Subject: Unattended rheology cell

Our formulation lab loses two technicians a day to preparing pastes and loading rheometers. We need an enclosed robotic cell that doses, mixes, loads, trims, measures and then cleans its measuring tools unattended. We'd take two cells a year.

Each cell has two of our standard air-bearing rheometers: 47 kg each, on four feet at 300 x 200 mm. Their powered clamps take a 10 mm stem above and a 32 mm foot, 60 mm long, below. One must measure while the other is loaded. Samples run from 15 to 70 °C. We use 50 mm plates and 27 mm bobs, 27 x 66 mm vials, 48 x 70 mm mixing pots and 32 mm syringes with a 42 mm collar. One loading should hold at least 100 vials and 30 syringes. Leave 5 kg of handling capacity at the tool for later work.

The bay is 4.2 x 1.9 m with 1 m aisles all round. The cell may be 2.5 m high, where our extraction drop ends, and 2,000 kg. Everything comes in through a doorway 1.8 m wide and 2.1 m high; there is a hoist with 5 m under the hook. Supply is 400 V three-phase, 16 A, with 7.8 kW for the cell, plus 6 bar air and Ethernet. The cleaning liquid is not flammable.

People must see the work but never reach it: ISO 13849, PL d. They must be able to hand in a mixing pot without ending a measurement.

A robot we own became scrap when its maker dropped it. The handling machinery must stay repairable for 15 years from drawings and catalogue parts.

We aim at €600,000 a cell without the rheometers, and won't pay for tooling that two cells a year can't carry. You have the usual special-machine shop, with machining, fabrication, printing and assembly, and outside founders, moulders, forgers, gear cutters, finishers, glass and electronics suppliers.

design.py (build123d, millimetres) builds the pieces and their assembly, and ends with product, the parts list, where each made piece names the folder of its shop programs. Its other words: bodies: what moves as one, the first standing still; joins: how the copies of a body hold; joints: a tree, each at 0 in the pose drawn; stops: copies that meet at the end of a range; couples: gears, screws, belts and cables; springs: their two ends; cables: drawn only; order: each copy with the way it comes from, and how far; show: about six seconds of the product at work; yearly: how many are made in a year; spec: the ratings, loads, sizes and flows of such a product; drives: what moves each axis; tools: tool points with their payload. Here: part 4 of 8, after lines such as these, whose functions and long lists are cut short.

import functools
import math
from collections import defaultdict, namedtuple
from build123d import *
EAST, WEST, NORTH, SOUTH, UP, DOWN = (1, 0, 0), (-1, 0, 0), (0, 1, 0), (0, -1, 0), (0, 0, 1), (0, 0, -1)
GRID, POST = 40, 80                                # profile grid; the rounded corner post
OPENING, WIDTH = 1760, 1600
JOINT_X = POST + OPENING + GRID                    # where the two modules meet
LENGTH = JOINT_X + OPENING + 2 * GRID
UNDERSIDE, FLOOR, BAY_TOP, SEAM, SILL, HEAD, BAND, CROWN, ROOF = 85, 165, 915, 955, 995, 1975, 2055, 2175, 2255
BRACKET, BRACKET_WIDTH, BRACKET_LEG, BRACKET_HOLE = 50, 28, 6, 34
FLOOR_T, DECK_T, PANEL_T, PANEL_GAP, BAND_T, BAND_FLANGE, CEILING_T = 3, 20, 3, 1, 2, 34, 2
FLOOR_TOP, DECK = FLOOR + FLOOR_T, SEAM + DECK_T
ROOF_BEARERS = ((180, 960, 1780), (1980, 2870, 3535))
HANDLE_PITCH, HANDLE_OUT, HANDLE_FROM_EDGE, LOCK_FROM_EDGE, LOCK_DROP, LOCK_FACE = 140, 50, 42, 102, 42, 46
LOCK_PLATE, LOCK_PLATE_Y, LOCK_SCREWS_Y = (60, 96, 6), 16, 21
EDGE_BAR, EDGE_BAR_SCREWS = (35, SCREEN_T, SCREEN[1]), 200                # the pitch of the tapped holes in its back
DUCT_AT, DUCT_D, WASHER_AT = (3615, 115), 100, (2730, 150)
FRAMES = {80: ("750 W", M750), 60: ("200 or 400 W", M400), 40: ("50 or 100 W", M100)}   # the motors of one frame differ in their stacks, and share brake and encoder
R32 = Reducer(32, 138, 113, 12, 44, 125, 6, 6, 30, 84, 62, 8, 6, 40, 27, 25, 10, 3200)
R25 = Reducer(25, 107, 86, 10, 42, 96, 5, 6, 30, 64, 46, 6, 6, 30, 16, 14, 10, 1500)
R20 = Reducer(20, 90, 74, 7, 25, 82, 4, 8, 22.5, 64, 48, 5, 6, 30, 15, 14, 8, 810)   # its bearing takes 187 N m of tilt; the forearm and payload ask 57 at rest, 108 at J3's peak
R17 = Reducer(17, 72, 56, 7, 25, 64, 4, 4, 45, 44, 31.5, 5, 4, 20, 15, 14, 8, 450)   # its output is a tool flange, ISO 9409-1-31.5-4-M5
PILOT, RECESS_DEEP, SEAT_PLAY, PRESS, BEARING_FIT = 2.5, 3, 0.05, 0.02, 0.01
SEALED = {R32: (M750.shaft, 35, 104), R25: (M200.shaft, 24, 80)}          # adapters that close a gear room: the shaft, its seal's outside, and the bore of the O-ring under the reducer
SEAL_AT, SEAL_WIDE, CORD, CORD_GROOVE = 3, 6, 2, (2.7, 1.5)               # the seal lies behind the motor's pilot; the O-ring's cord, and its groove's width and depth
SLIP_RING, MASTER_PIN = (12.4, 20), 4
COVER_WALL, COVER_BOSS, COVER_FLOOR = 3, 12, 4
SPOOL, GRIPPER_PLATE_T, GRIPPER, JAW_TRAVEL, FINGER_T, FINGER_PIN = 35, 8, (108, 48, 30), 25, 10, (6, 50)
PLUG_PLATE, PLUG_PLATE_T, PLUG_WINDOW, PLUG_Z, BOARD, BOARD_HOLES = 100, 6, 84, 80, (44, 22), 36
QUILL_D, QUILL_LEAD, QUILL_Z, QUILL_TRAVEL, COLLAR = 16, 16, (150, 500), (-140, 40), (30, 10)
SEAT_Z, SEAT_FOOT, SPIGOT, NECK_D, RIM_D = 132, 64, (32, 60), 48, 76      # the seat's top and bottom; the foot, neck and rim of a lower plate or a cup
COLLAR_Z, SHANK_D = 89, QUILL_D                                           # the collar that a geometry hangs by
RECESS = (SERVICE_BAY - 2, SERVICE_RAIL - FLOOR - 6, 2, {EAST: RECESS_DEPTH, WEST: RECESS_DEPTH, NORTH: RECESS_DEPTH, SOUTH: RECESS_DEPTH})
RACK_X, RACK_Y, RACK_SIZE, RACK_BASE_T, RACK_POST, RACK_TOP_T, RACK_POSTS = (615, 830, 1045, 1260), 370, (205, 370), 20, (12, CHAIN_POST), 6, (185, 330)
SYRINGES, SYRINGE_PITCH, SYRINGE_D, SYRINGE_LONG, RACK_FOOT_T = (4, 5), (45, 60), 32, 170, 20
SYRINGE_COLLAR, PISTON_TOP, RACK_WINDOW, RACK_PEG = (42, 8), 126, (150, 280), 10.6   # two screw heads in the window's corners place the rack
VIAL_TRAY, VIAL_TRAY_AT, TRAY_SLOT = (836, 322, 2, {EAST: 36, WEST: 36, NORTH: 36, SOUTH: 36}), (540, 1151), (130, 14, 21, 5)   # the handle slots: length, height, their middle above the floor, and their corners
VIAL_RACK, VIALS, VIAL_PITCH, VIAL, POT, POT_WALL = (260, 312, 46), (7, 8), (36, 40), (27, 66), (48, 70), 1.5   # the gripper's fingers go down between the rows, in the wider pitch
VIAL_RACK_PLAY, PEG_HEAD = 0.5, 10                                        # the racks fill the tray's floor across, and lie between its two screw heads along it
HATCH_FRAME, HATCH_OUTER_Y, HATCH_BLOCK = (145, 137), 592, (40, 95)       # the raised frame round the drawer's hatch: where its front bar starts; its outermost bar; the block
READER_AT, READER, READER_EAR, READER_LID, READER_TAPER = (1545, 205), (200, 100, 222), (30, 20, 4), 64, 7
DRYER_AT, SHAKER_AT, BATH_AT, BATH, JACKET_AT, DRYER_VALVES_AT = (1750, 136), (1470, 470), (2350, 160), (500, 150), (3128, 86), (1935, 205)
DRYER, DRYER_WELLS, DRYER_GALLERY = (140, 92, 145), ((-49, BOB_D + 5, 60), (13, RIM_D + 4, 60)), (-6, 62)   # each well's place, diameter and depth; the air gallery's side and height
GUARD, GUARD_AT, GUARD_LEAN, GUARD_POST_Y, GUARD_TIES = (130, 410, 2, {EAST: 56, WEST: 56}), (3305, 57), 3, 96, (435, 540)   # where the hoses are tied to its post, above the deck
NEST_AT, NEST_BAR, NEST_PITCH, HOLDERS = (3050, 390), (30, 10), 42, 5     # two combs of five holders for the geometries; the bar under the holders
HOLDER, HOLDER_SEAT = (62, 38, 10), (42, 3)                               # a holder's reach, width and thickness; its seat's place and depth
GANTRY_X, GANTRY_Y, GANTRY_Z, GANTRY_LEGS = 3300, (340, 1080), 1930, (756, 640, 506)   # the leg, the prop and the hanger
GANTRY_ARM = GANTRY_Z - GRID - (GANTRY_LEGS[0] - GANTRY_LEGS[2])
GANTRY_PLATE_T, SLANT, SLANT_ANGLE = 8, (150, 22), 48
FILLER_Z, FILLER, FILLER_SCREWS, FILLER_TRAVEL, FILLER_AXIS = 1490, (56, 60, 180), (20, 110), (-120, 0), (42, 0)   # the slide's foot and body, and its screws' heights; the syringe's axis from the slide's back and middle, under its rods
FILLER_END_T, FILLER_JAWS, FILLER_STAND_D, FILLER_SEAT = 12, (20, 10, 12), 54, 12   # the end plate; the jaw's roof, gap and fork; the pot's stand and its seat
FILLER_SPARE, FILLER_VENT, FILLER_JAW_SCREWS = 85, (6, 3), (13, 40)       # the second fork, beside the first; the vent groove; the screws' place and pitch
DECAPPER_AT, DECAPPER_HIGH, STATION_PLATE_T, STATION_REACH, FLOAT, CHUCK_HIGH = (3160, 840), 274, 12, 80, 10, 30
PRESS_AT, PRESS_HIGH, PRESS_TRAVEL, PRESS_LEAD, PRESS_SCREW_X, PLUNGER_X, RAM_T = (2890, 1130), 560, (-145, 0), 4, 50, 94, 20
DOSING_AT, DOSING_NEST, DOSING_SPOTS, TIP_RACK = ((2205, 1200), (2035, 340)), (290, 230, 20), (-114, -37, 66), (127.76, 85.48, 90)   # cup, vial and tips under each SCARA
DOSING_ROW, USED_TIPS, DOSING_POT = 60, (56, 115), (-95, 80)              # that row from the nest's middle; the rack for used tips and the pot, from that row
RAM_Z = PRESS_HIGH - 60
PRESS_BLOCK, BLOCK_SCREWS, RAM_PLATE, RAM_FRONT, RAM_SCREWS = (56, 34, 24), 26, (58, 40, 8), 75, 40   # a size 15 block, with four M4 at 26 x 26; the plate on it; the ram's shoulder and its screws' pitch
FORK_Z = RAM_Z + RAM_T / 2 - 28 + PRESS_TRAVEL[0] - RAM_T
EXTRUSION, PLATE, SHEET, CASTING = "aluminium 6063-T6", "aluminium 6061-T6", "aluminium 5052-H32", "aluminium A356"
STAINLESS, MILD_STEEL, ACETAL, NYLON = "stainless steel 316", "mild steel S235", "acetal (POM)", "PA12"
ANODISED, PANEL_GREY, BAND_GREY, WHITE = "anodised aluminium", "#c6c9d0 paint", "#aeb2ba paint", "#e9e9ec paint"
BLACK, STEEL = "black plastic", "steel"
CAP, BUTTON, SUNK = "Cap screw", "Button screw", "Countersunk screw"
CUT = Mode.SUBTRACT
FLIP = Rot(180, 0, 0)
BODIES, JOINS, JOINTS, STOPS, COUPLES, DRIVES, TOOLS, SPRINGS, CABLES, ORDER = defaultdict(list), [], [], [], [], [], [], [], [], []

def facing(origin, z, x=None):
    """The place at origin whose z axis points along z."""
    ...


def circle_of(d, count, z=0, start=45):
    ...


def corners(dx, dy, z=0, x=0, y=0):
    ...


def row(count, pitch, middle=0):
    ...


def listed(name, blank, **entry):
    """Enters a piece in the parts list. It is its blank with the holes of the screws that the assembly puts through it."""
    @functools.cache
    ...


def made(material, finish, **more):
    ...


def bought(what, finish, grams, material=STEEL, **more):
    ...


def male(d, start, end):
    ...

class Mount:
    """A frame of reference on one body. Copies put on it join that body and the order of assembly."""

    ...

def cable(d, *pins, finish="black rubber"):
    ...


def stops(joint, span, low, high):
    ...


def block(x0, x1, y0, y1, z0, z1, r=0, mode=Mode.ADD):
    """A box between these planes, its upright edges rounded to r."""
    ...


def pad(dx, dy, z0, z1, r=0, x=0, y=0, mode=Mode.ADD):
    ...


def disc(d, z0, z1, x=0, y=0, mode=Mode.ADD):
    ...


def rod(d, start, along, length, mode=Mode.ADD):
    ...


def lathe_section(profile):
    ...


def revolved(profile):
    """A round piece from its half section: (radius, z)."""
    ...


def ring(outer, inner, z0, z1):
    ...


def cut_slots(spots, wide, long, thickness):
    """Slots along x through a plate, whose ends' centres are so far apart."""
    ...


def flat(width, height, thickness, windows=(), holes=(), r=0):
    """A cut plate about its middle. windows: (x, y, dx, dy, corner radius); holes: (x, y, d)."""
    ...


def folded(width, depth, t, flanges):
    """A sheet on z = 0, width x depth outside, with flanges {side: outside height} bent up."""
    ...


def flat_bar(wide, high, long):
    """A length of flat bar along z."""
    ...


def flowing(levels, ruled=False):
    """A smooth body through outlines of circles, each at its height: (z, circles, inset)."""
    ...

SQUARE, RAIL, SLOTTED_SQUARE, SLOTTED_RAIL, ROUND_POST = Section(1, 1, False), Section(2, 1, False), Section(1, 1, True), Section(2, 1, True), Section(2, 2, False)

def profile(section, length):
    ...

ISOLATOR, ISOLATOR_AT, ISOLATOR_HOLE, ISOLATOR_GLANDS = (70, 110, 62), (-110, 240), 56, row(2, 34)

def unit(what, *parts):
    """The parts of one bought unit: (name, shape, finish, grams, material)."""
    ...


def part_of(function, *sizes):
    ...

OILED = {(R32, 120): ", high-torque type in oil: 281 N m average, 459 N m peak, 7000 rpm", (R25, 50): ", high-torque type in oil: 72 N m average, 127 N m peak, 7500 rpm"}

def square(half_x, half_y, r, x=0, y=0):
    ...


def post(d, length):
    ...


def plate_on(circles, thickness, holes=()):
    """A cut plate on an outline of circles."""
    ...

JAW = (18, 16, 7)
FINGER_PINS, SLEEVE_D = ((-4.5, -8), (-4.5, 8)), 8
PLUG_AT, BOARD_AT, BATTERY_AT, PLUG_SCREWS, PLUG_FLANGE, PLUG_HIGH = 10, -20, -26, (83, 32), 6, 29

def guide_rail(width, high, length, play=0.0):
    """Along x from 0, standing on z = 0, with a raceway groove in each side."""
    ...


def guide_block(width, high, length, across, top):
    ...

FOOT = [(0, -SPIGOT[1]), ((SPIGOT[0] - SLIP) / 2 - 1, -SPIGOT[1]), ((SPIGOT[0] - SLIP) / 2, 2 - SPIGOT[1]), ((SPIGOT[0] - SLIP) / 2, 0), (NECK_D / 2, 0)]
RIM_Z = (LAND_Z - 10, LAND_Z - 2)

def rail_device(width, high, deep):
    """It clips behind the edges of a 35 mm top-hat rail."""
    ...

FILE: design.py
@bought("enclosed switch-disconnector 400 V 25 A for rear mounting, lockable, with two cord-grip glands", "#d9d9d6 plastic", 380, "PC")
def make_isolator_switch():
    """z out of the panel's face; its case is behind the panel, and its handle 780 mm above the floor."""
    w, h, d = ISOLATOR
    with BuildPart() as part:
        pad(w, h, -PANEL_T - d, -PANEL_T, 4)
        disc(ISOLATOR_HOLE - 2, -PANEL_T, 4)
        pad(12, 46, 4, 22, 3)
        for x in ISOLATOR_GLANDS:
            rod(24, (x, -h / 2, -PANEL_T - d / 2), SOUTH, 24)
    return part.part


DIN_RAILS = row(3, 200)
# name, what it is, width, height, depth, grams, colour, its rail, places along it
DEVICES = (("Circuit breaker", "circuit breaker 400 V 16 A, four poles, with 30 mA residual current trip", 72, 86, 76, 440, "#e4e4e4", 2, (-270, -190)),
           ("Contactor", "safety contactor 400 V 25 A, 24 V coil", 45, 85, 98, 420, "#45474c", 2, (-115, -60)),
           ("Power supply", "power supply 230 V to 24 V 20 A, current limited", 70, 124, 130, 1100, "#b9bcc2", 2, (30, 120, 210)),
           ("Electronic fuse", "electronic fuse 24 V, eight ways of 1 to 10 A", 42, 100, 120, 220, "#8d8f99", 0, (10, 62)),
           ("Safety controller", "modular safety controller 24 V, PL d: 40 safe inputs, and fieldbus terminals for 32 inputs and 32 outputs", 262, 100, 120, 1100, "#f0cd12", 1, (-175,)),
           ("Network switch", "network switch 24 V, 8 ports powered at 48 V", 52, 120, 104, 500, "#45474c", 1, (50,)),
           ("Motor drive", "motor drive 24 V 6 A with encoder input, for a stepper or a DC motor", 30, 118, 90, 260, "#26282b", 1, row(6, 36, 200)),
           ("Terminal block", "terminal strip 400 V 32 A, 48 ways on three levels, with fuse holders and earth", 250, 60, 52, 500, "#8d8f99", 0, (-170,)))
for name, what, width, high, deep, grams, colour, *_ in DEVICES:
    unit(what, (name, part_of(rail_device, width, high, deep), colour + " plastic", grams, "PA6"))


def appliance(width, deep, high):
    """A cased unit on four feet, with a vent and a connector bay in its front."""
    with BuildPart() as part:
        pad(width, deep, 10, high, 6)
        for x, y, _ in corners(width - 50, deep - 50):
            disc(30, 0, 10, x, y)
        for z in row(4, 12, 0.7 * high):
            block(20 - width / 2, 0, -deep / 2, 3 - deep / 2, z - 3, z + 3, mode=CUT)
        block(15, width / 2 - 15, -deep / 2, 6 - deep / 2, 30, 0.55 * high, mode=CUT)
    return part.part


# name, what it is, sizes, grams, colour, places on the floor
APPLIANCES = (("Robot controller", "robot controller for up to seven servo axes, 230 V, 2 kVA at most", (430, 425, 110), 12500, "#d5d3cb", ((1560, 1300), (2190, 1300), (2660, 1300))),
              ("Computer", "industrial PC, 24 V 120 W", (300, 300, 140), 6000, "#3a3c42", ((950, 1300),)),
              ("Circulator", "coolant circulator, 230 V 600 W", (230, 360, 480), 24000, "#dcdde0", ((2700, 290), (2960, 290))))
for name, what, sizes, grams, colour, _ in APPLIANCES:
    unit(what, (name, part_of(appliance, *sizes), colour + " paint", grams, STEEL))


DRUM_HIGH, DRUMS_AT = 466, (2270, 240)


@bought("double-walled solvent drum 25 L with vented dip-tube cap", "white plastic", 2400, "HDPE")
def make_drum():
    with BuildPart() as part:
        add(flowing([(z, square(125, 150, 46), inset) for z, inset in ((0, 16), (8, 5), (24, 0), (390, 0), (416, 8), (430, 26))], True))
        disc(60, 430, DRUM_HIGH, 0, -80)
        block(-14, 14, -30, 110, 430, DRUM_HIGH, 6)
        block(-14, 14, -10, 90, 430, DRUM_HIGH - 12, mode=CUT)
    return part.part


WASTE_BIN, WASTE_BINS_AT, BIN_TAPER = (250, 400, 372), ((205, 610), (205, 1130)), 34


@bought("waste bin 30 L", "#6d7f86 plastic", 1300, "PP")
def make_waste_bin():
    """It tapers to its floor, and has a turned-down rim."""
    x, y, high = WASTE_BIN[0] / 2, WASTE_BIN[1] / 2, WASTE_BIN[2]
    plan = square(x, y, 60)
    with BuildPart() as part:
        add(flowing([(0, plan, BIN_TAPER + 14), (10, plan, BIN_TAPER + 4), (high - 32, plan, 8), (high - 31, plan, 0), (high, plan, 0)], True))
        add(flowing([(3, plan, BIN_TAPER + 15), (12, plan, BIN_TAPER + 7), (high, plan, 9)], True), mode=CUT)
    return part.part


@made(SHEET, "#9d9da2 paint")
def make_recess_box():
    return folded(*RECESS)


AIR_SET = "air service unit G1/4: shut-off valve, filter-regulator and 24 V dump valve"
AIR_PORTS = (-95, -33, -7, 40)  # at its back: inlet, two bearing branches that stay on, and the dump valve's outlet
VALVE_LEAD = (70, -80)

@bought(AIR_SET, "#e3e1dc paint", 1100, "aluminium")
def make_air_unit():
    """z out of the recess's back, y up."""
    with BuildPart() as part:
        block(-160, 160, -16, 16, 0, 5)
        for x, wide in ((-95, 24), (-20, 46), (70, 60)):
            pad(wide, 28, 5, 30, 3, x)
        rod(26, (-135, 0, 42), EAST, 262)
        add(facing((-95, 0, 42), NORTH) * revolved([(0, -24), (18, -24), (24, -16), (24, 16), (12, 26), (12, 36), (19, 38), (19, 50), (0, 52)]))  # the shut-off valve and its knob
        add(facing((-20, 0, 42), NORTH) * revolved([(0, -148), (5, -148), (5, -136), (14, -134), (22, -124), (25, -108), (25, -44), (30, -42), (30, -30), (27, -28), (32, -20), (32, 20), (22, 32), (16, 34), (18, 40), (16, 62), (0, 64)]))  # bowl, filter and regulator
        valve = Solid.make_box(84, 70, 68, Plane(origin=(28, -35, 9)))
        add(valve.fillet(9, valve.edges()))
        disc(38, 66, 86, -20)  # the regulator's gauge
        add(facing((118, 0, 42), EAST) * revolved([(0, 0), (17, 0), (20, 4), (20, 18), (15, 24), (0, 24)]))  # the dump valve's silencer
        for x in (50, 96):  # test points
            add(facing((x, 35, 42), NORTH) * revolved([(0, 0), (8, 0), (8, 8), (5, 8), (5, 26), (9, 28), (9, 40), (0, 42)]))
        rod(11.4, (AIR_PORTS[0] - 6, 0, 42), EAST, AIR_PORTS[-1] - AIR_PORTS[0] + 12, CUT)
        for x in AIR_PORTS:
            disc(8, 0, 42, x, mode=CUT)
    return part.part


@bought(AIR_SET, BLACK, 250, "PA6")
def make_dump_valve():
    with BuildPart() as part:
        block(36, 104, -45, -35, 14, 72, 3)
        add(facing((70, -45, 42), SOUTH) * revolved([(0, 0), (22, 0), (28, 8), (28, 64), (22, 72), (10, 72), (10, 82), (0, 82)]))  # its coil
        block(56, 84, -104, -58, 14, 84, 5)
        for y in (-70, -92):
            rod(12, (70, y, 84), UP, 8)
    return part.part


DUCT_SEAM, BRANCH_Z, BRANCH_LONG, BRANCH_INLETS, DUCT_STRAP = 130, 2120, 1200, (520, 1040), (ROOF_BEARERS[1][-1], 1200)


@bought("spiral duct 100, 1300 long, with flange, and a capped branch 1200 long with two inlets and a strap", "zinc steel", 5200)
def make_duct():
    high, r, level = ROOF - DECK + 2, DUCT_D / 2, BRANCH_Z - DECK
    strap_x, strap_y, strap_z = DUCT_STRAP[0] - DUCT_AT[0], DUCT_STRAP[1] - DUCT_AT[1], CROWN - CEILING_T - DECK
    seam = Solid.sweep(lathe_section([(r - 0.5, -4), (r + 1.5, 0), (r - 0.5, 4)]), Edge.make_helix(DUCT_SEAM, DUCT_SEAM, r), is_frenet=True)
    with BuildPart() as part:
        disc(DUCT_D + 28, 0, 3)
        disc(DUCT_D, 0, high)
        rod(DUCT_D - 4, (0, 0, level), NORTH, BRANCH_LONG)
        for y in BRANCH_INLETS:
            disc(80, level - 60, level, 0, y)
        block(strap_x - 15, 10, strap_y - 15, strap_y + 15, strap_z - 4, strap_z)
        pad(20, 30, level + 40, strap_z, y=strap_y)
        disc(DUCT_D - 2, 0, high, mode=CUT)
        rod(DUCT_D - 6, (0, 0, level), NORTH, BRANCH_LONG - 1, CUT)
        for y in BRANCH_INLETS:
            disc(78, level - 60, level, 0, y, CUT)
        for k in range(8):
            add(Pos(0, 0, 30 + k * DUCT_SEAM) * seam)
    return part.part


# ---------------------------------------------------------------- racks, and what they hold

def grid_of(counts, pitches):
    return [(x, y) for x in row(counts[0], pitches[0]) for y in row(counts[1], pitches[1])]


SYRINGE_SPOTS, VIAL_SPOTS = grid_of(SYRINGES, SYRINGE_PITCH), grid_of(VIALS, VIAL_PITCH)
TRAY_PEGS = row(2, 3 * VIAL_RACK[0] + 4 * VIAL_RACK_PLAY + PEG_HEAD)
SYRINGE_POST = post(*RACK_POST)


@made(PLATE, ANODISED)
def make_rack_post():
    """It also carries the bins' shelves, the geometries' combs, the regrip fork and the energy chain's moving end."""
    return revolved(SYRINGE_POST)


@made(ACETAL, "white plastic")
def make_rack_seat():
    return flat(RACK_SIZE[0] + 8, RACK_SIZE[1] + 40, RACK_FOOT_T, r=6)


@made(PLATE, ANODISED)
def make_rack_base():
    return flat(*RACK_SIZE, RACK_BASE_T, [(0, 0, *RACK_WINDOW, RACK_PEG / 2)], r=6)


@made(PLATE, ANODISED)
def make_rack_top():
    return flat(*RACK_SIZE, RACK_TOP_T, holes=[(x, y, SYRINGE_D + 0.6) for x, y in SYRINGE_SPOTS], r=6)


SYRINGE = "syringe barrel 100 mL with piston and collar"


@bought(SYRINGE, "clear", 22, "PP", prop=True)
def make_syringe():
    r = SYRINGE_D / 2
    return revolved([(1, -SYRINGE_LONG), (3, -SYRINGE_LONG), (4, 16 - SYRINGE_LONG), (r, 22 - SYRINGE_LONG), (r, SYRINGE_COLLAR[1]), (r - 1.2, SYRINGE_COLLAR[1]), (r - 1.2, 23 - SYRINGE_LONG), (1, 18 - SYRINGE_LONG)])


@bought(SYRINGE, "#6fc493 plastic", 6, "HDPE", prop=True)
def make_piston():
    return revolved([(0, 19 - SYRINGE_LONG), (SYRINGE_D / 2 - 1.2, 24 - SYRINGE_LONG), (SYRINGE_D / 2 - 1.2, -PISTON_TOP), (0, -PISTON_TOP)])


@bought(SYRINGE, BLACK, 5, "PP", prop=True)
def make_syringe_collar():
    return ring(SYRINGE_COLLAR[0], SYRINGE_D, 0, SYRINGE_COLLAR[1])


NEST_DEEP = 30


@made(ACETAL, "white plastic")
def make_vial_rack():
    with BuildPart() as part:
        with BuildSketch():
            RectangleRounded(*VIAL_RACK[:2], 8)
        extrude(amount=VIAL_RACK[2])
        with Locations(*[(x, y, VIAL_RACK[2]) for x, y in VIAL_SPOTS]):
            Hole((VIAL[0] + 0.6) / 2, NEST_DEEP)
    return part.part


@made(SHEET, "#b9bdc6 paint")
def make_vial_tray():
    """It holds three racks, and is lifted out by the slots in its ends. Two screw heads in the deck place it and the racks."""
    long, high, z, corner = TRAY_SLOT
    with BuildPart() as part:
        add(folded(*VIAL_TRAY))
        for x in TRAY_PEGS:
            disc(RACK_PEG, 0, VIAL_TRAY[2], x, 0, CUT)
        with BuildSketch(Plane.YZ):
            with Locations((0, z)):
                RectangleRounded(long, high, corner)
        extrude(amount=VIAL_TRAY[0], both=True, mode=CUT)
    return part.part


@bought("sample pot 27 x 66 with hinged lid", "#f1f1f3 plastic", 9, "PP", prop=True)
def make_small_pot():
    r, high = VIAL[0] / 2, VIAL[1]
    return revolved([(0, 0), (r, 0), (r, high - 8), (r + 2, high - 8), (r + 2, high), (0, high)])  # drawn shut, as one piece


@bought("glass vial 27 x 66 with screw cap", "clear", 18, "glass", prop=True)
def make_vial():
    r, high = VIAL[0] / 2, VIAL[1] - 2
    return revolved([(0, 0), (r, 0), (r, high - 14), (r - 2, high - 12), (r - 2, high), (r - 3.2, high), (r - 3.2, 1.5), (0, 1.5)])


@bought("glass vial 27 x 66 with screw cap", BLACK, 3, "PP", prop=True)
def make_vial_cap():
    r, high = VIAL[0] / 2, VIAL[1]
    return revolved([(r - 2, high - 13), (r + 2, high - 13), (r + 2, high), (0, high), (0, high - 2), (r - 2, high - 2)])


MIXING_POT = "mixing pot 100 mL with screw lid"


@bought(MIXING_POT, "#f1f1f3 plastic", 14, "PP", prop=True)
def make_pot():
    r, high = POT[0] / 2, POT[1] - 2
    return revolved([(0, 0), (r, 0), (r, high), (r - POT_WALL, high), (r - POT_WALL, 2), (0, 2)])


@bought(MIXING_POT, "#f1f1f3 plastic", 6, "PP", prop=True)
def make_pot_lid():
    r, high = POT[0] / 2, POT[1]
    return revolved([(r, high - 12), (r + 2, high - 12), (r + 2, high), (0, high), (0, high - 2), (r, high - 2)])


@made(NYLON, "#2b2a33 paint")
def make_geometry_comb():
    """Five holders on a bar. A geometry comes in from a holder's open end, and its collar drops into the seat."""
    (reach, wide, t), (x, deep), (bar_wide, bar_t), seat = HOLDER, HOLDER_SEAT, NEST_BAR, COLLAR[0] / 2 + 0.3
    with BuildPart() as part:
        pad(bar_wide, HOLDERS * NEST_PITCH - 1, -bar_t, 0, 2)
        for y in row(HOLDERS, NEST_PITCH):
            block(-reach, bar_wide / 2, y - wide / 2, y + wide / 2, 0, t, 4)
            cut_slots([(-x - 15, y)], SHANK_D + 0.8, 30, t)
            revolve(Pos(-x, y, 0) * lathe_section([(0, t - deep), (seat, t - deep), (seat, t - 1), (seat + 1, t), (0, t)]), Axis((-x, y, 0), UP), mode=CUT)
    return part.part


@made(PLATE, "#a4a6ab paint")
def make_hatch_block():
    """It closes the gap between the hatch frame's two rear bars."""
    return flat_bar(HATCH_BLOCK[0], EDGE_BAR[1], HATCH_BLOCK[1])


# ---------------------------------------------------------------- stations on the deck

@made(NYLON, "#4b4b50 paint")
def make_reader_hood():
    """It shades the barcode reader, and widens toward its deep top, whose ridge is a grip; the arm holds a sample before the window in its back."""
    w, d, h = READER
    neck = h - READER_LID
    with BuildPart() as part:
        add(flowing([(z, square(w / 2 - inset, d / 2 - inset, 10), 0) for z, inset in ((0, READER_TAPER + 5), (neck, 5))], True))
        add(flowing([(neck + z, square(w / 2 + 2, d / 2 + 2, 14), inset) for z, inset in ((0, 1), (3, 0), (22, 0), (25, 2), (READER_LID - 3, 2), (READER_LID, 5))], True))
        add(flowing([(z, square(w / 2 - inset, d / 2 - inset, 10), 4) for z, inset in ((0, READER_TAPER + 5), (neck + 4, 5), (neck + 8, 0), (h - 5, 0))], True), mode=CUT)
        pad(90, 16, h, h + 10, 7, 24)
        block(-4, 62, -d, 0, 0, 66, mode=CUT)
        block(-60, 60, 0, d, 50, neck - 6, mode=CUT)
        for x in row(2, w - 2 * READER_TAPER - 14 + READER_EAR[0]):  # its ears
            pad(*READER_EAR[:2], 0, READER_EAR[2], 2, x)
    return part.part


@bought("barcode reader 24 V 3 W", "#f0cd12 plastic", 260, "aluminium")
def make_barcode_reader():
    with BuildPart() as part:
        pad(54, 44, 0, 120, 5)
        rod(32, (0, 20, 96), NORTH, 12)
    return part.part


@made(PLATE, "#d3d6d6 paint")
def make_dryer_block():
    """The wide well takes the rim of a cup or a lower plate, or a measuring plate; the narrow one a bob or the blade. Hot air comes along a gallery and up through their floors."""
    w, d, h = DRYER
    with BuildPart() as part:
        pad(w, d, 0, h)
        for x, wide, deep in DRYER_WELLS:
            with Locations((x, 0, h)):
                Hole(wide / 2, deep)
    return part.part


AIR_HEATER = (24, 96)


@bought("in-line air heater 230 V 300 W, M8 nose, with thermostat, thermal fuse and guard sleeve", "stainless steel", 150, "stainless steel 304", threads=[male(8, (0, 0, 0), (0, 0, -10))])
def make_air_heater():
    r, long = AIR_HEATER[0] / 2, AIR_HEATER[1]
    return revolved([(2.5, -10), (4, -10), (4, 0), (7, 0), (7, 8), (r, 10), (r, long - 14), (7, long - 12), (7, long), (2.5, long)])


@bought("heated shaker 24 V 120 W, 3000 rpm, with vial block 127.76 x 85.48", "chrome", 4300, "aluminium")
def make_shaker():
    with BuildPart() as part:
        pad(190, 130, 0, 84, 14)
        pad(110, 70, 84, 92)
        pad(127.76, 85.48, 92, 140, 4)  # microplate footprint
        for x, y in grid_of((3, 2), (38, 38)):
            disc(VIAL[0] + 0.6, 100, 140, x, y, CUT)
    return part.part


@bought("ultrasonic bath 5 L with half cover, 230 V 240 W", "stainless steel", 6500, "stainless steel 316")
def make_ultrasonic_bath():
    """A tank with a rolled rim in a case on a plinth; its knobs and its drain cock are in front. The cover leaves its right half open to the arm."""
    w, d = BATH
    with BuildPart() as part:
        pad(w - 8, d - 8, 0, 14, 8)
        pad(w, d, 14, 86, 10)
        pad(w + 6, d + 6, 86, 92, 12)
        pad(w - 8, d - 8, 92, 100, 8)
        add(flowing([(z, square(w / 2 + 7, d / 2 + 7, 16), inset) for z, inset in ((100, 3), (102, 0), (106, 0), (108, 3))], True))
        pad(w - 60, d - 24, 12, 108, 16, mode=CUT)
        add(flowing([(108, square(125, d / 2 + 2, 14, 124 - w / 2), 0), (114, square(125, d / 2 + 2, 14, 124 - w / 2), 0), (140, square(70, d / 2 - 20, 14, 80 - w / 2), 0)], True))
        block(w / 2 - 130, w / 2 - 20, -d / 2, 1.5 - d / 2, 40, 78, mode=CUT)
        for x in row(2, 50, w / 2 - 75):
            rod(22, (x, 2 - d / 2, 59), SOUTH, 14)
        rod(14, (60 - w / 2, 2 - d / 2, 30), SOUTH, 22)
        pad(34, 6, 30, 44, 2, 60 - w / 2, -d / 2 - 13)
    return part.part


WASH_RADII, WASH_HIGH, WASH_FLOOR, WASH_FLAT = (92, 104), 108, 37, 102.5  # a rim of 76 goes down beside the tube brush; the flat for the ports' seals
WASH_PORTS, WASH_LEVEL, PORT_THREAD = (27, 44), 76, 10                   # heights of the inlet, the drain and the level switch
WASH_SPINDLE, WASH_SEAL, WASH_SEALS_Z = (SEALED[R32][0], 40), (SEALED[R32][1], SEAL_WIDE), (16, 31) # the inlet opens between the two seals, where the spindle has its cross hole
BRUSH_SPINDLE = post(*WASH_SPINDLE)
WASH_POT = [(WASH_SEAL[0] / 2, 0), (WASH_RADII[1], 0), (WASH_RADII[1], WASH_HIGH - 1), (WASH_RADII[1] - 1, WASH_HIGH), (WASH_RADII[0], WASH_HIGH), (WASH_RADII[0], WASH_FLOOR), (WASH_SEAL[0] / 2, WASH_FLOOR)]


@made(ACETAL, "#8d8f99 plastic")
def make_wash_pot():
    with BuildPart() as part:
        revolve(lathe_section(WASH_POT), Axis.Z)
        split(bisect_by=Plane.YZ.offset(WASH_FLAT), keep=Keep.BOTTOM)
    return part.part


@made(STAINLESS, "stainless steel")
def make_brush_spindle():
    """It turns the brush, and leads the solvent up into the brush's core."""
    return revolved(BRUSH_SPINDLE)


PORT = [male(8, (0, 0, 0), (0, 0, -PORT_THREAD))]


@bought("hose barb M8 for 8 mm hose, with bonded seal", "stainless steel", 12, "stainless steel 316", threads=PORT)
def make_hose_barb():
    return revolved([(2.5, -PORT_THREAD), (4, -PORT_THREAD), (4, 0), (7, 0), (7, 6), (3.2, 6), (3.2, 14), (3.8, 14), (3, 20), (2.5, 20)])


@bought("optical level switch M8 with glass tip and bonded seal, 24 V", "stainless steel", 20, "stainless steel 316", threads=PORT)
def make_level_switch():
    """It stops the feed when the disc stands 15 mm under solvent, 32 mm below the pot's brim."""
    return revolved([(0, -PORT_THREAD - 2), (2, -PORT_THREAD), (4, -PORT_THREAD), (4, 0), (7, 0), (7, 6), (5, 6), (5, 20), (0, 20)])


PUMP_PORTS = row(4, 34)


@bought("diaphragm pump with two PTFE heads, 24 V 20 W, 2 x 1.3 L/min", "#45474c plastic", 700, "aluminium")
def make_pump():
    with BuildPart() as part:
        pad(150, 70, 0, 80, 6)
        for x in PUMP_PORTS:
            disc(10, 80, 92, x)
    return part.part


DISC_BRUSH, TUBE_BRUSH = (180, 20), (31, 91)  # diameter and height


@bought("flow-through nylon brush: disc 180 with a tube brush 31 x 91 on a hollow steel core, M8 stud", "#e8e2c8 plastic", 350, "PA6", threads=PORT)
def make_wash_brush():
    """The disc scrubs the whole face of a plate that is held beside the tube, a bob's end and a cup's rim; the tube, with its tufted tip, a cup's bore down to its floor and a bob's side.
    All the solvent comes out at that tip: it strikes the floor of an upturned cup and runs down its whole bore. The bristles are drawn as a solid"""
    (d, high), r, top = DISC_BRUSH, TUBE_BRUSH[0] / 2, DISC_BRUSH[1] + TUBE_BRUSH[1]
    return revolved([(2.5, -PORT_THREAD), (4, -PORT_THREAD), (4, 0), (d / 2 - 4, 0), (d / 2 - 4, 8), (d / 2, high), (r, high), (r, top - 2), (r - 2, top), (2.5, top)])


NEST_HOLE, JACKET_SEAT, JACKET_RIM = SPIGOT[0] + 0.6, 186, (112, 10)
CUP_JACKET = "temperature jacket for a measuring cup, 24 V 60 W"


@bought(CUP_JACKET, "#55565a paint", 1900, "aluminium")
def make_cup_jacket():
    """A case with a sloping shoulder, a cover on its front and vents in its side."""
    with BuildPart() as part:
        add(flowing([(z, square(55, 41, 10), inset) for z, inset in ((0, 3), (8, 0), (122, 0), (134, 7))], True))
        disc(SPIGOT[0] + 6.1, 122, 134, mode=CUT)
        block(-42, 42, -41, -40, 30, 110, mode=CUT)
        for z in row(5, 12, 64):
            block(-55, -53, -24, 24, z, z + 4, mode=CUT)
    return part.part


@bought(CUP_JACKET, "chrome", 300, "aluminium")
def make_jacket_rim():
    """Its neck takes the foot of a cup, which waits here to come to temperature."""
    r, floor, (d, t) = SPIGOT[0] / 2 + 0.05, JACKET_SEAT - SPIGOT[1] - 1, JACKET_RIM
    return revolved([(0, 122), (r + 3, 122), (r + 3, 134), (41, 134), (41, JACKET_SEAT - t), (d / 2 - 2, JACKET_SEAT - t), (d / 2, JACKET_SEAT - t + 2), (d / 2, JACKET_SEAT - 2), (d / 2 - 2, JACKET_SEAT),
                     (r + 1.5, JACKET_SEAT), (r, JACKET_SEAT - 3), (r, floor), (0, floor)])


CUP_BORE = (29, 90)  # it runs down into the foot, so that the sample lies inside the seat
MEASURING_CUP = [*FOOT, (NECK_D / 2, RIM_Z[0]), (RIM_D / 2, RIM_Z[0]), (RIM_D / 2, RIM_Z[1] - 1), (RIM_D / 2 - 1, RIM_Z[1]), (CUP_BORE[0] / 2, RIM_Z[1]), (CUP_BORE[0] / 2, RIM_Z[1] - CUP_BORE[1]), (0, RIM_Z[1] - CUP_BORE[1])]


@made(PLATE, ANODISED)
def make_measuring_cup():
    return revolved(MEASURING_CUP)


@made(ACETAL, "white plastic")
def make_dosing_nest():
    """Its three holes take the foot of a cup or of a lower plate, a vial, and a mixing pot."""
    (cup, vial, tips), y = DOSING_SPOTS, -DOSING_ROW
    windows = [(x, y + dy, TIP_RACK[0] + 0.8, TIP_RACK[1] + 0.8, 2) for x, dy in ((tips, 0), USED_TIPS)]
    return flat(*DOSING_NEST, windows, [(cup, y, NEST_HOLE), (vial, y, VIAL[0] + 0.8), (DOSING_POT[0], DOSING_POT[1] + y, POT[0] + 0.8)], 8)


@bought("rack of 96 pipette tips, 1 mL", "#d9dde6 plastic", 160, "PP", prop=True)
def make_tip_rack():
    with BuildPart() as part:
        pad(*TIP_RACK[:2], 0, TIP_RACK[2], 4)  # microplate footprint
        with Locations(*[(x, y, TIP_RACK[2]) for x, y in grid_of((12, 8), (9, 9))]):
            Hole(3.2, 12)
    return part.part


@made(SHEET, PANEL_GREY)
def make_splash_guard():
    return folded(*GUARD)


# The gantry stands between the rheometers. It carries the syringe filler, and the valves that open their collets.

GUSSET_TOP, GUSSET_FOOT = (54, GANTRY_ARM - DECK - 6), GANTRY_LEGS[0] - GANTRY_LEGS[1] + 30   # its width at the top, and its height; its width at the deck


@made(PLATE, "#a9adb4 paint")
def make_gantry_gusset():
    """It ties the leg to the prop's foot, against the filler's thrust."""
    with BuildPart() as part:
        with BuildSketch() as sketch:
            Polygon((0, 0), (GUSSET_FOOT, 0), GUSSET_TOP, (0, GUSSET_TOP[1]), align=None)
            fillet(sketch.vertices(), 3)
        extrude(amount=GANTRY_PLATE_T)
    return part.part


@made(PLATE, "#8a93a6 paint")
def make_slant_guide():
    """The front rheometer's air hose is tied along it, clear of the moving head."""
    return flat(*SLANT, GANTRY_PLATE_T, [(x, 0, 12, 8, 2) for x in (10, 52)], r=4)


FILLER_SLIDE, FILLER_RODS = "guided electric cylinder with stepper motor, encoder, brake and built-in fieldbus drive, 24 V 3 A, stroke 120, 500 N", ((-19, 10), (0, 14), (19, 10))   # each rod's place and diameter


@bought(FILLER_SLIDE, "#b7bac2 paint", 1800, "aluminium")
def make_filler_cylinder():
    """x out from its back; the motor lies folded on its front."""
    deep, wide, high = FILLER
    with BuildPart() as part:
        block(0, deep, -wide / 2, wide / 2, 0, high, 5)
        block(deep - 4, deep + 30, -21, 21, high - 96, high, 5)
        block(deep + 26, deep + 40, -18, 18, high - 80, high - 20, 3)  # its drive
        for y in row(2, wide):  # grooves for limit switches
            for x in (18, 34):
                pad(4, 4, 0, high, x=x, y=y, mode=CUT)
        for y, d in FILLER_RODS:
            disc(d + 0.05, 0, 30, deep / 2, y, CUT)
            disc(d + 4.1, 30, 40 - FILLER_TRAVEL[0] + 2, deep / 2, y, CUT)
    return part.part


@bought(FILLER_SLIDE, "chrome", 480)
def make_filler_rods():
    deep, wide, _ = FILLER
    with BuildPart() as part:
        block(3, deep, -wide / 2, wide / 2, -FILLER_END_T, 0, 3)
        for y, d in FILLER_RODS:
            disc(d, 0, 30 - FILLER_TRAVEL[0], deep / 2, y)
            disc(d + 4, 30 - FILLER_TRAVEL[0], 40 - FILLER_TRAVEL[0], deep / 2, y)
    return part.part


@made(NYLON, "#b7bac2 paint")
def make_filler_jaw():
    """A syringe's collar slides in from the arm's side, over two pips that then keep it. The roof presses on the collar, and its groove vents the barrel.
    The fork under the rods fills; the next syringe waits in the one beside it."""
    (x, middle), (roof, gap, fork), (deep, wide, _), (vent_wide, vent_deep) = FILLER_AXIS, FILLER_JAWS, FILLER, FILLER_VENT
    with BuildPart() as part:
        block(3, x + 31, -wide / 2, FILLER_SPARE + 40, 0, roof + gap + fork, 5)
        for y in (middle, FILLER_SPARE):
            cut_slots([(x + 20, y)], SYRINGE_D + 0.6, 40, fork)
            block(x - 24, x + 40, y - 26, y + 26, fork, fork + gap, 6, CUT)
            for side in row(2, 40, y):
                add(Solid.make_cone(3, 1.5, 1.5, Plane(origin=(x + 14, side, fork))))
        block(x, x + 40, middle - vent_wide / 2, middle + vent_wide / 2, fork + gap, fork + gap + vent_deep, mode=CUT)
    return part.part


FILLER_POT_Z = FILLER_Z - FILLER_END_T - sum(FILLER_JAWS[:2]) - SYRINGE_LONG + FILLER_TRAVEL[0] - 3 - DECK   # the nozzle ends its stroke 1 mm above the pot's floor
FILLER_STAND = [(0, 0), (FILLER_STAND_D / 2, 0), (FILLER_STAND_D / 2, FILLER_POT_Z + FILLER_SEAT), (POT[0] / 2 + 1.3, FILLER_POT_Z + FILLER_SEAT), (POT[0] / 2 + 0.3, FILLER_POT_Z + FILLER_SEAT - 1), (POT[0] / 2 + 0.3, FILLER_POT_Z), (0, FILLER_POT_Z)]
FOLLOWER = [(3.5, 0), (POT[0] / 2 - POT_WALL - 0.1, 0), (POT[0] / 2 - POT_WALL - 0.1, 7), (POT[0] / 2 - POT_WALL - 1.1, 8), (9, 8), (9, 9), (3.5, 9)]


@made(ACETAL, "#45474c plastic")
def make_filler_stand():
    return revolved(FILLER_STAND)


@made(ACETAL, "white plastic")
def make_follower():
    """It lies on the paste. The syringe's nozzle seats in its hole and drives it down, so that the paste rises into the barrel and lifts the piston."""
    return revolved(FOLLOWER)


@made(EXTRUSION, ANODISED)
def make_gantry_beam():
    return profile(SLOTTED_RAIL, GANTRY_Y[1] - GANTRY_Y[0])


@made(EXTRUSION, ANODISED)
def make_gantry_leg():
    return profile(SLOTTED_SQUARE, GANTRY_Z - DECK)


@made(EXTRUSION, ANODISED)
def make_gantry_prop():
    """A second one is the splash guard's post."""
    return profile(SLOTTED_SQUARE, GANTRY_ARM - DECK)


@made(EXTRUSION, ANODISED)
def make_gantry_arm():
    """A second one, upright, hangs its free end from the beam."""
    return profile(SLOTTED_SQUARE, GANTRY_LEGS[0] - GANTRY_LEGS[2])


@made(EXTRUSION, ANODISED)
def make_decapper_column():
    """A second one is the return at the rear end of the gantry's beam."""
    return profile(SLOTTED_RAIL, DECAPPER_HIGH)


@made(EXTRUSION, ANODISED)
def make_press_column():
    return profile(RAIL, PRESS_HIGH)


# The decapper and the syringe press: x out from the column's face

def station_plate(holes=()):
    return plate_on(square(STATION_REACH + 16, 32, 8, 16), STATION_PLATE_T, holes)


@made(PLATE, ANODISED)
def make_decapper_top():
    return station_plate([(STATION_REACH, 0, 24.4)])


FLOAT_SLEEVE = [(10.05, 0), (15, 0), (15, 79.5), (14.5, 80), (4, 80), (4, 58), (10.05, 58)]
FLOAT_STEM = [(0, 0), (22, 0), (22, 8), (10, 8), (10, 49.5), (9.5, 50), (0, 50)]
FLOAT_PIN_Z, FLOAT_SLOT, FLOAT_STEM_Z, FLOAT_SPRING = 14, 5.1, -24, (1.6, 18, 7, 42, 32)  # wire, outside, coils, free and fitted length


@made(PLATE, ANODISED)
def make_float_sleeve():
    """Its slots drive the stem by its cross pin and let it rise with the cap."""
    with BuildPart() as part:
        revolve(lathe_section(FLOAT_SLEEVE), Axis.Z)
        with BuildSketch(Plane.YZ):
            with Locations((0, FLOAT_PIN_Z + FLOAT / 2)):
                SlotCenterToCenter(FLOAT, FLOAT_SLOT, rotation=90)
        extrude(amount=16, both=True, mode=CUT)
    return part.part


@made("stainless steel 303", "stainless steel")
def make_float_stem():
    return revolved(FLOAT_STEM)


@made("stainless steel 304", "stainless steel")
def make_float_spring():
    wire, outer, _, _, fitted = FLOAT_SPRING
    return ring(outer, outer - 2 * wire, 0, fitted)


def make_set_screw():
    return revolved([(0, -10), (2, -10), (2.5, -9.5), (2.5, 0), (0, 0)])


listed("Set screw", make_set_screw, bought="ISO4026 M5x10")


@bought("capping chuck with 10 degree rubber-lined cones for caps 52 and 31", ANODISED, 220, "aluminium")
def make_cap_chuck():
    """The arm pushes a lid 5 mm into its cone. Float spring and weight then press with 26 N, which carries 3 N m; the cone keeps the lid until it goes back on."""
    pot, vial, h = POT[0] / 2 + 2, VIAL[0] / 2 + 2, CHUCK_HIGH
    return revolved([(0, 0), (32, 0), (32, h), (pot + 0.9, h), (pot - 0.5, h - 8), (vial + 0.9, h - 8), (vial - 0.5, h - 16), (0, h - 16)])


PRESS_SCREW, SMALL_GUIDE = "ball screw 12 x 4 with flanged nut, FK8 support and clamp coupling", "profile rail guide 15 with ball block"


@made(PLATE, ANODISED)
def make_press_top():
    return station_plate([(PRESS_SCREW_X, 0, 22.4)])


@bought(SMALL_GUIDE, STEEL, 290)
def make_press_rail():
    return guide_rail(15, 15, PRESS_HIGH - FORK_Z - RAM_T - 2)


@bought(SMALL_GUIDE, "#3c6e47 paint", 180)
def make_press_block():
    return guide_block(15, 15, *PRESS_BLOCK)


@made("stainless steel 304", "stainless steel")
def make_ram_plate():
    """It goes from the block's four screws to the ram's two."""
    return flat(*RAM_PLATE, r=2)


@made(PLATE, ANODISED)
def make_press_ram():
    """Its back is on the ram plate; it carries the nut, and the load cell at its tip."""
    half = [(PRESS_BLOCK[2] + RAM_PLATE[2], RAM_PLATE[0] / 2), (RAM_FRONT, RAM_PLATE[0] / 2), (RAM_FRONT, 9), (PLUNGER_X + 10, 9)]
    with BuildPart() as part:
        with BuildSketch() as sketch:
            Polygon(*((x, -y) for x, y in half), *half[::-1], align=None)
            fillet(sketch.vertices(), 1.5)
            with Locations((PRESS_SCREW_X, 0)):
                Circle(11.25, mode=CUT)
        extrude(amount=RAM_T)
    return part.part


SUPPORT_T, SUPPORT_PILOT = 9, (28, 14)


@bought(PRESS_SCREW, STEEL, 230)
def make_press_screw():
    """From the lock nut under its support to the coupling."""
    shoulder, nut, neck, z = FORK_Z + RAM_T + SUPPORT_T + 0.03, FORK_Z + RAM_T - SUPPORT_PILOT[1] - 0.03, RAM_Z + RAM_T + 6, PRESS_HIGH
    return revolved([(0, nut - 6), (7, nut - 6), (7, nut), (4, nut), (4, shoulder), (6, shoulder), (6, neck), (9, neck), (9, z), (2.49, z), (2.49, z - 13), (0, z - 13)])


@bought(PRESS_SCREW, "blackened steel", 150)
def make_screw_support():
    """Its angular contact pair takes the plunger's thrust, so that none reaches the motor."""
    with BuildPart() as part:
        pad(35, 35, 0, SUPPORT_T, 3)
        disc(SUPPORT_PILOT[0], -SUPPORT_PILOT[1], 0)
        disc(8.04, -SUPPORT_PILOT[1], SUPPORT_T, mode=CUT)
    return part.part


@bought(PRESS_SCREW, "blackened steel", 110)
def make_press_nut():
    with BuildPart() as part:
        revolve(lathe_section([(6.03, -6), (19, -6), (19, 0), (11, 0), (11, RAM_T + 6), (6.03, RAM_T + 6)]), Axis.Z)
        pad(30, 40, -6, RAM_T + 6, mode=Mode.INTERSECT)  # its flange's two flats
    return part.part


@made(PLATE, ANODISED)
def make_syringe_fork():
    """The arm holds a syringe by its barrel, below the fork, and slides it in from the open end, over two screw heads that then keep its collar."""
    with BuildPart() as part:
        add(plate_on(square(62, 30, 6, 62), RAM_T, [(PRESS_SCREW_X, 0, SUPPORT_PILOT[0] + 0.5)]))
        cut_slots([(PLUNGER_X + 20, 0)], SYRINGE_D + 0.6, 40, RAM_T)
    return part.part

@bought("load cell 1 kN with plunger, 10 V bridge", "stainless steel", 120, threads=[male(6, (0, 0, 0), (0, 0, 10))])
def make_load_cell():
    """The plunger starts 12 mm above the collar, and ends 1 mm above an empty syringe's piston."""
    tip = FORK_Z + RAM_T - PISTON_TOP + 1 - RAM_Z - PRESS_TRAVEL[0]
    return revolved([(0, tip), (12, tip), (13, tip + 1), (13, tip + 6), (5, tip + 8), (5, -16), (12, -16), (12, 0), (3, 0), (3, 10), (0, 10)])

# ---------------------------------------------------------------- how a joint is put together
# Every screw of the robots, the track and the stations goes in with medium thread locker, which also seals the motors' screws in their adapters.

def servo(mount, rotor, m, way=DOWN, travel=40):
    """A motor with its flange face on the mount's z = 0. Gives its stator and rotor."""
    size, family = f"{m.watts} W", FRAMES[m.frame][0]
    parts = [mount.place(f"Stator {size}"), rotor.place(f"Rotor {size}"), mount.place(f"Brake and encoder {family}", Pos(0, 0, -m.stack))]
    return mount.step(parts, way, travel)[:2]


def servo_screws(mount, m, stator, plate, thickness):
    flange = m.frame / 10
    mount.screws(CAP, m.screw, 12 if m.screw == 4 else 16, circle_of(m.pcd, 4, -flange), UP, [(stator, flange)], plate, thickness)


def reducer(case, output, wave, r, ratio, travel=None):
    """A strain wave reducer whose three members lie on three bodies."""
    size = f"{r.size}x{ratio}"
    members = [case.place("Circular spline " + size), output.place("Flexspline " + size), wave.place(f"Wave generator {r.size}")]
    seal = [case.place(f"Lip seal {r.size}")] if r in SEALED else []  # the two small sizes' grease seals are left out
    return case.step(members + seal, UP, travel)[:3]


def drive(joint, stator, rotor, rated, peak, speed, brake=True, **more):
    """rated: the motor's rated torque through its gearing, less a quarter in a strain wave reducer; peak: the controller's limit."""
    DRIVES.append({"joint": joint, "by": [stator, rotor], "rated": rated, "peak": peak, "speed": speed, "brake": brake, **more})


def keyed(hub_copy, shaft):
    """A bought hub on a bought shaft."""
    JOINS.append([hub_copy, shaft, "press"])  # a push fit: the key or flat drives, and the hub's own set screw holds it


def mastering_holes(outer, outer_copy, mouth, along, thickness, inner, inner_copy, seat):
    """A pin passes both holes at the joint's reference angle, and gives the encoder its zero again."""
    outer.drill(outer_copy, mouth, along, MASTER_PIN, thickness)
    inner.drill(inner_copy, seat, along, MASTER_PIN, 7, through=False)


def guard_lock(mount, host, under=(), way=DOWN, travel=20):
    """A lock on its plate, under the face z = 0 of a profile. Gives the lock and the start of its lead."""
    bench, (_, deep, t) = mount.aside(), LOCK_PLATE
    plate = bench.put("Lock plate", Pos(0, LOCK_PLATE_Y + deep / 2, -t))
    lock = bench.put("Guard lock", way=DOWN, travel=10)
    bench.screws(SUNK, 5, 16, corners(22, 26, 0, y=LOCK_FACE + 43), DOWN, [(plate, t)], lock)
    mount.bring(bench, lock.lower(), way, travel)
    mount.screws(CAP, 6, 20 if under else 16, [(x, LOCK_SCREWS_Y, -t) for x in row(2, 42)], UP, [(plate, t), *under], host, HALF if under else None)
    return lock, mount.pin((0, LOCK_FACE + 86, -LOCK_DROP), NORTH)


def set_screw(mount, wheel, outside, shaft):
    """Through a hub of that radius, along the mount's x, onto a shaft's face at that radius."""
    mount.tap(wheel, (outside, 0, 0), WEST, 5, outside, outside + 1 - shaft)
    mount.put("Set screw", facing((shaft + 10, 0, 0), EAST), EAST, max(16, outside))


def bushes(mount, host, spots, way, name="Cable bush", travel=12):
    """Rubber bushes, pushed into a wall's holes from the side that way points to."""
    JOINS.extend([bush, host, "press"] for bush in mount.step([mount.place(name, facing(spot, way)) for spot in spots], way, travel))


def earth(mount, point, out, lead, host, under=(), room=0):
    """A ring terminal under a screw of its own, on metal left bare. Gives the start of its wire."""
    lug = mount.put("Earth lug", facing(point, out, lead), out, 10)
    mount.screws(BUTTON, 5, 12, [Vector(point) + Vector(out)], -Vector(out), [(lug, 1), *under], host, room=room)
    return mount.pin(Vector(point) + Vector(lead) * 20 + Vector(out) * 2.5, lead)


def geared(follows, leader, ratio, follower_copy, leader_copy):
    COUPLES.append({"follows": follows, "drive": leader, "ratio": round(ratio, 4), "between": [follower_copy, leader_copy], "unit": True})


def joint_module(seat, housing, moved_body, joint, r, ratio, m, rating, wall=None, travel=160, turn=0):
    """Motor, adapter and reducer, built on the bench and screwed into the seat at z = 0. Gives the output flange, which stands turned so far."""
    bench = seat.aside()
    rotor = bench.joint(f"{joint} rotor", "hinge", (0, 0, 0), UP)
    plate = bench.put({R32: "Large", R25: "Middle", R20: "Roll", R17: "Small"}[r] + " motor adapter")
    if r in SEALED:  # the shaft goes through the seal under a fitting sleeve, and gets its key afterwards
        JOINS.append([bench.put(f"Input seal {m.shaft}", Pos(0, 0, SEAL_AT), DOWN, 12), plate, "press"])
        bench.put(f"O ring {SEALED[r][2]}x{CORD}", Pos(0, 0, r.adapter - CORD_GROOVE[1] / 2), UP, 10)
    stator, shaft = servo(bench, rotor, m)
    servo_screws(bench, m, stator, plate, r.adapter)
    if (r, ratio) in OILED and m.hollow:
        JOINS.append([rotor.put("End cap", Pos(0, 0, m.shaft_out - SEAL_WIDE), UP, 10), shaft, "press"])
    up = Pos(0, 0, r.adapter)
    case, output, wave = reducer(bench.on(up), bench.on(up * Rot(0, 0, turn), moved_body), rotor.on(up), r, ratio, 40)
    keyed(wave, shaft)
    seat.bring(bench, f"{joint} module", UP, travel)
    length = {R32: 35, R25: 30, R20: 25, R17: 25}[r]
    seat.screws(CAP, r.screw, length, circle_of(r.pcd, r.count, r.adapter + r.flange, r.start), DOWN, [(case, r.flange), (plate, r.adapter)], housing, wall)
    geared(f"{joint} rotor", joint, -ratio, wave, output)
    drive(joint, stator, shaft, *rating)
    return output


def output_screws(mount, r, piece, thickness, output, kind=SUNK, sunk=0):
    """Screws through a piece that lies on a reducer's output at z = 0."""
    grip = thickness - sunk
    length = min(n for n in (16, 20, 30, 50) if n >= grip + 1.1 * r.out_screw)
    mount.screws(kind, r.out_screw, length, circle_of(r.out_pcd, r.out_count, grip, 45 if r == R17 else 0), DOWN, [(piece, grip)], output, sunk=sunk)


def output_ring(mount, bore, cord):
    """An O-ring on the floor of the recess in a reducer's output at z = 0. The piece that follows squeezes it by a quarter."""
    mount.put(f"O ring {bore}x{cord}", Pos(0, 0, 0.375 * cord - RECESS_DEEP), UP, 10)


def oil_plug(mount, lid, top, floor):
    """On the joint's axis, in the piece that closes the gear room. The oil is filled here, and drawn off here with a suction tube."""
    mount.tap(lid, (0, 0, top), DOWN, 8, 8, top - floor)
    mount.put("Oil plug", Pos(0, 0, top), UP, 12)


def bearing(outer, inner, b, housing, shaft, way, travel=20):
    """A ball bearing on z = 0; the inner ring's shaft may come later."""
    rings = outer.step([outer.place(f"Outer ring {b.number}"), inner.place(f"Inner ring {b.number}")], way, travel)
    JOINS.extend([ring_copy, seat, "press"] for ring_copy, seat in zip(rings, (housing, shaft)) if seat)
    return rings


def cover_on(mount, name, screws, height, link, wall=None):
    lid = mount.put(name, way=UP, travel=height + 20)
    mount.screws(CAP, 4, 12, [(x, y, COVER_FLOOR) for x, y in screws], DOWN, [(lid, COVER_FLOOR)], link, wall, sunk=height - COVER_FLOOR)
    return lid


def build_gripper(hand, title, opened=0):
    """A servo gripper on its plate, with a finger and two rubber-sleeved pins on each jaw. Gives the plate and the body."""
    plate, span = hand.put("Gripper plate"), (-JAW_TRAVEL / 2 - opened, JAW_TRAVEL / 2 - opened)
    jaws = [hand.joint(f"{title} {k + 1}", "slide", (0, 0, 0), (way, 0, 0), span).on(Rot(0, 0, 180 * k) * Pos(2 + (JAW[0] + JAW_TRAVEL) / 2 + opened, 0, GRIPPER_PLATE_T + GRIPPER[2])) for k, way in enumerate((1, -1))]
    body, *sliders = hand.step([hand.place("Gripper body", Pos(0, 0, GRIPPER_PLATE_T)), *(jaw.place("Gripper jaw") for jaw in jaws)], UP, 20)
    hand.screws(SUNK, 5, 16, [(x, 0, 0) for x in row(2, 60)], UP, [(plate, GRIPPER_PLATE_T)], body)
    for jaw, slider in zip(jaws, sliders):
        finger = jaw.put("Finger", Pos(0, 0, JAW[2]), UP, 20)
        jaw.screws(CAP, 4, 16, [(x, 0, JAW[2] + FINGER_T) for x in row(2, 9)], DOWN, [(finger, FINGER_T)], slider)
        spots = [(x, y, JAW[2]) for x, y in FINGER_PINS]
        for spot in spots:
            jaw.drill(finger, spot, UP, FINGER_PIN[0] - PRESS, FINGER_T)
        for pin, sleeve in zip(jaw.put_all("Finger pin", spots, UP, 20), jaw.put_all("Finger sleeve", spots, UP, 45)):
            JOINS.extend([[pin, finger, "press"], [sleeve, pin, "press"]])
        stops(jaw.body, span, (slider, body), (slider, body))
        drive(jaw.body, body, slider, 140, 140, 50, False)
    return plate, body


def gripper_screws(mount, plate, into):
    mount.screws(CAP, 5, 16, [(0, y, GRIPPER_PLATE_T) for y in row(2, GRIPPER[1] + 13)], DOWN, [(plate, GRIPPER_PLATE_T)], into)


def plug_plate(mount, housing):
    """The plate at a robot's back, z out of the base: its connector and battery, and the encoder board inside. Gives the start of the robot's lead."""
    bench, t = mount.aside(), PLUG_PLATE_T
    plate = bench.put("Plug plate")
    socket = bench.step([bench.place(name, Pos(0, PLUG_AT, t)) for name in ("Robot socket", "Robot plug")], UP, 25)[0]
    bench.screws(CAP, 4, 12, corners(*PLUG_SCREWS, t + PLUG_FLANGE, y=PLUG_AT), DOWN, [(socket, PLUG_FLANGE)], plate, t)
    battery = bench.put("Backup battery", Pos(0, BATTERY_AT, t), SOUTH, 30)
    bench.screws(BUTTON, 3, 6, [(x, BATTERY_AT, t + 2) for x in row(2, 64)], DOWN, [(battery, 2)], plate, t)
    spots = [(x, BOARD_AT, 0) for x in row(2, BOARD_HOLES)]
    spacers = bench.step([bench.place("Board spacer", Pos(*spot) * FLIP) for spot in spots], DOWN, 6)
    board = bench.put("Encoder board", Pos(0, BOARD_AT, -12) * FLIP, DOWN, 10)
    for (x, y, _), spacer in zip(spots, spacers):
        bench.tap(plate, (x, y, 0), UP, 3, 3, t)
        bench.screws(BUTTON, 3, 6, [(x, y, -13.6)], UP, [(board, 1.6)], spacer)
    mount.bring(bench, plate.lower(), UP, 40)
    mount.screws(CAP, 4, 12, corners(76, 76, t), DOWN, [(plate, t)], housing)
    cable(2, mount.pin((0, BATTERY_AT, t), DOWN), mount.pin((0, -34, -8), (0, -1, -1)), mount.pin((0, -34, -22), (0, 1, -1)), mount.pin((0, BOARD_AT - 6, -20), UP), finish="#d8261c plastic")
    cable(3, mount.pin((-15, PLUG_AT - 8, t - 14), DOWN), mount.pin((-12, -8, -34), SOUTH), mount.pin((-9, BOARD_AT + 6, -20), UP))
    return mount.pin((-60, PLUG_AT, t + PLUG_HIGH + 24), WEST)


# ================================================================ assembly

cell = Mount()
FRONT, REAR = Location(), Pos(LENGTH, WIDTH, 0) * Rot(0, 0, 180)
LEFT, RIGHT = Pos(0, WIDTH, 0) * Rot(0, 0, -90), Pos(LENGTH, 0, 0) * Rot(0, 0, 90)
HALF = GRID / 2


def bar(mount, name, start, along, face, way=UP, travel=None):
    """A profile from start along its length; face: where its local y, the slotted side, looks."""
    return mount.put(name, facing(start, along, Vector(face).cross(Vector(along))), way, travel)


def end_screws(mount, points, along, through, into, thickness=GRID):
    """M8 screws through one profile into the cores of another."""
    mount.screws(SUNK, 8, thickness + 20, points, along, through if isinstance(through, list) else [(through, thickness)], into)


def bracket(mount, corner, first, along_first, second, along_second, then=None, name="Corner bracket", holes=(BRACKET_HOLE, BRACKET_HOLE)):
    """A corner bracket with one leg on each copy; along_first: the way that the leg on the first one runs."""
    a, b = Vector(along_first), Vector(along_second)
    angle = mount.put(name, facing(corner, a.cross(b), a), [(a + b) * 10, then] if then else a + b, 15)
    for (host, run, out), hole in zip(((first, a, b), (second, b, a)), holes):
        mount.screws(BUTTON, 8, 20, [Vector(corner) + run * hole + out * BRACKET_LEG], -out, [(angle, BRACKET_LEG)], host, HALF, room=46, then=then)


def long_rails(mount, module, names, posts, z, flat_rail=False, cores=(-HALF, HALF)):
    """The front and the rear rail of one module at one height, screwed through their posts."""
    rails = []
    for name, (left, right), y, inward in zip(names, (posts[:2], posts[2:]), (HALF, WIDTH - HALF), (NORTH, SOUTH)):
        at_corner = "corner" in left
        x0, x1 = (POST if at_corner else GRID, JOINT_X - GRID) if module == 0 else (JOINT_X + GRID, LENGTH - GRID)
        start, along = (x0, EAST) if inward == NORTH else (x1, WEST)
        rail = bar(mount, name, (start, y + inward[1] * HALF * flat_rail, z), along, UP if flat_rail else inward, -Vector(inward), 90)
        end_screws(mount, [(x1 + GRID, y, z + dz) for dz in cores], WEST, right, rail)
        if not at_corner:
            end_screws(mount, [(x0 - GRID, y, z + dz) for dz in cores], EAST, left, rail)
        rails.append(rail)
    return rails


def cross_rail(mount, name, x, z, rails, side):
    """A bearer between the long rails, on a bracket at each end."""
    bearer = bar(mount, name, (x, GRID, z), NORTH, EAST, UP, 90)
    for rail, y, inward in zip(rails, (GRID, WIDTH - GRID), (NORTH, SOUTH)):
        bracket(mount, (x + side * HALF, y, z + HALF), rail, (side, 0, 0), bearer, inward)
    return bearer


def end_rail(mount, module, name, z):
    return bar(mount, name, (HALF, POST, z), NORTH, EAST, WEST, 50) if module == 0 else bar(mount, name, (LENGTH - HALF, GRID, z), NORTH, WEST, EAST, 50)


def upright_brackets(mount, module, rail, posts, z, way):
    """Brackets from the top or the underside of an end rail to its posts."""
    x, y0, near, far = (HALF, POST, posts[0], posts[2]) if module == 0 else (LENGTH - HALF, GRID, posts[1], posts[3])
    if module == 0 and way == DOWN:
        bracket(mount, (GRID, POST, z + HALF), rail, NORTH, near, EAST)  # clear of the buttons
    else:
        bracket(mount, (x, y0, z), rail, NORTH, near, way)
    bracket(mount, (x, WIDTH - GRID, z), rail, SOUTH, far, way)


def level_brackets(mount, module, end, rails, posts, z):
    """Brackets that tie an end rail, and at the corner post the front rail too, in the plane of the rails."""
    if module == 0:
        bracket(mount, (GRID, POST, z), end, NORTH, posts[0], EAST)
        bracket(mount, (POST, GRID, z - GRID), rails[0], EAST, posts[0], NORTH)
        bracket(mount, (GRID, WIDTH - GRID, z), end, SOUTH, rails[1], EAST)
    else:
        bracket(mount, (LENGTH - GRID, GRID, z), end, NORTH, rails[0], WEST)
        bracket(mount, (LENGTH - GRID, WIDTH - GRID, z), end, SOUTH, rails[1], WEST)


def stand_posts(mount, module, names, z):
    """Front left, front right, rear left, rear right."""
    xs = (HALF, JOINT_X - HALF) if module == 0 else (JOINT_X + HALF, LENGTH - HALF)
    spots = [((x, y, z), inward) for y, inward in ((HALF, NORTH), (WIDTH - HALF, SOUTH)) for x in xs]
    if module == 0:
        spots[0] = ((GRID, GRID, z), NORTH)
    places = [facing(at, UP, Vector(inward).cross(Vector(UP))) for at, inward in spots]
    if z == UNDERSIDE:
        places[1 - module::2] = [facing((x, y, SEAM), DOWN, WEST) if module else facing((x, y, z), UP, EAST) for (x, y, _), _ in spots[1 - module::2]]
    return mount.step([mount.place(name, at) for name, at in zip(names, places)])


def mullion(mount, name, x, y, inward, bottom, top, along=UP, face=None):
    post = bar(mount, name, (x, y, FLOOR if along == UP else BAY_TOP), along, face or inward, -Vector(inward), 50)
    end_screws(mount, [(x, y, UNDERSIDE)], UP, bottom, post, 2 * GRID)
    end_screws(mount, [(x, y, SEAM)], DOWN, top, post)
    return post
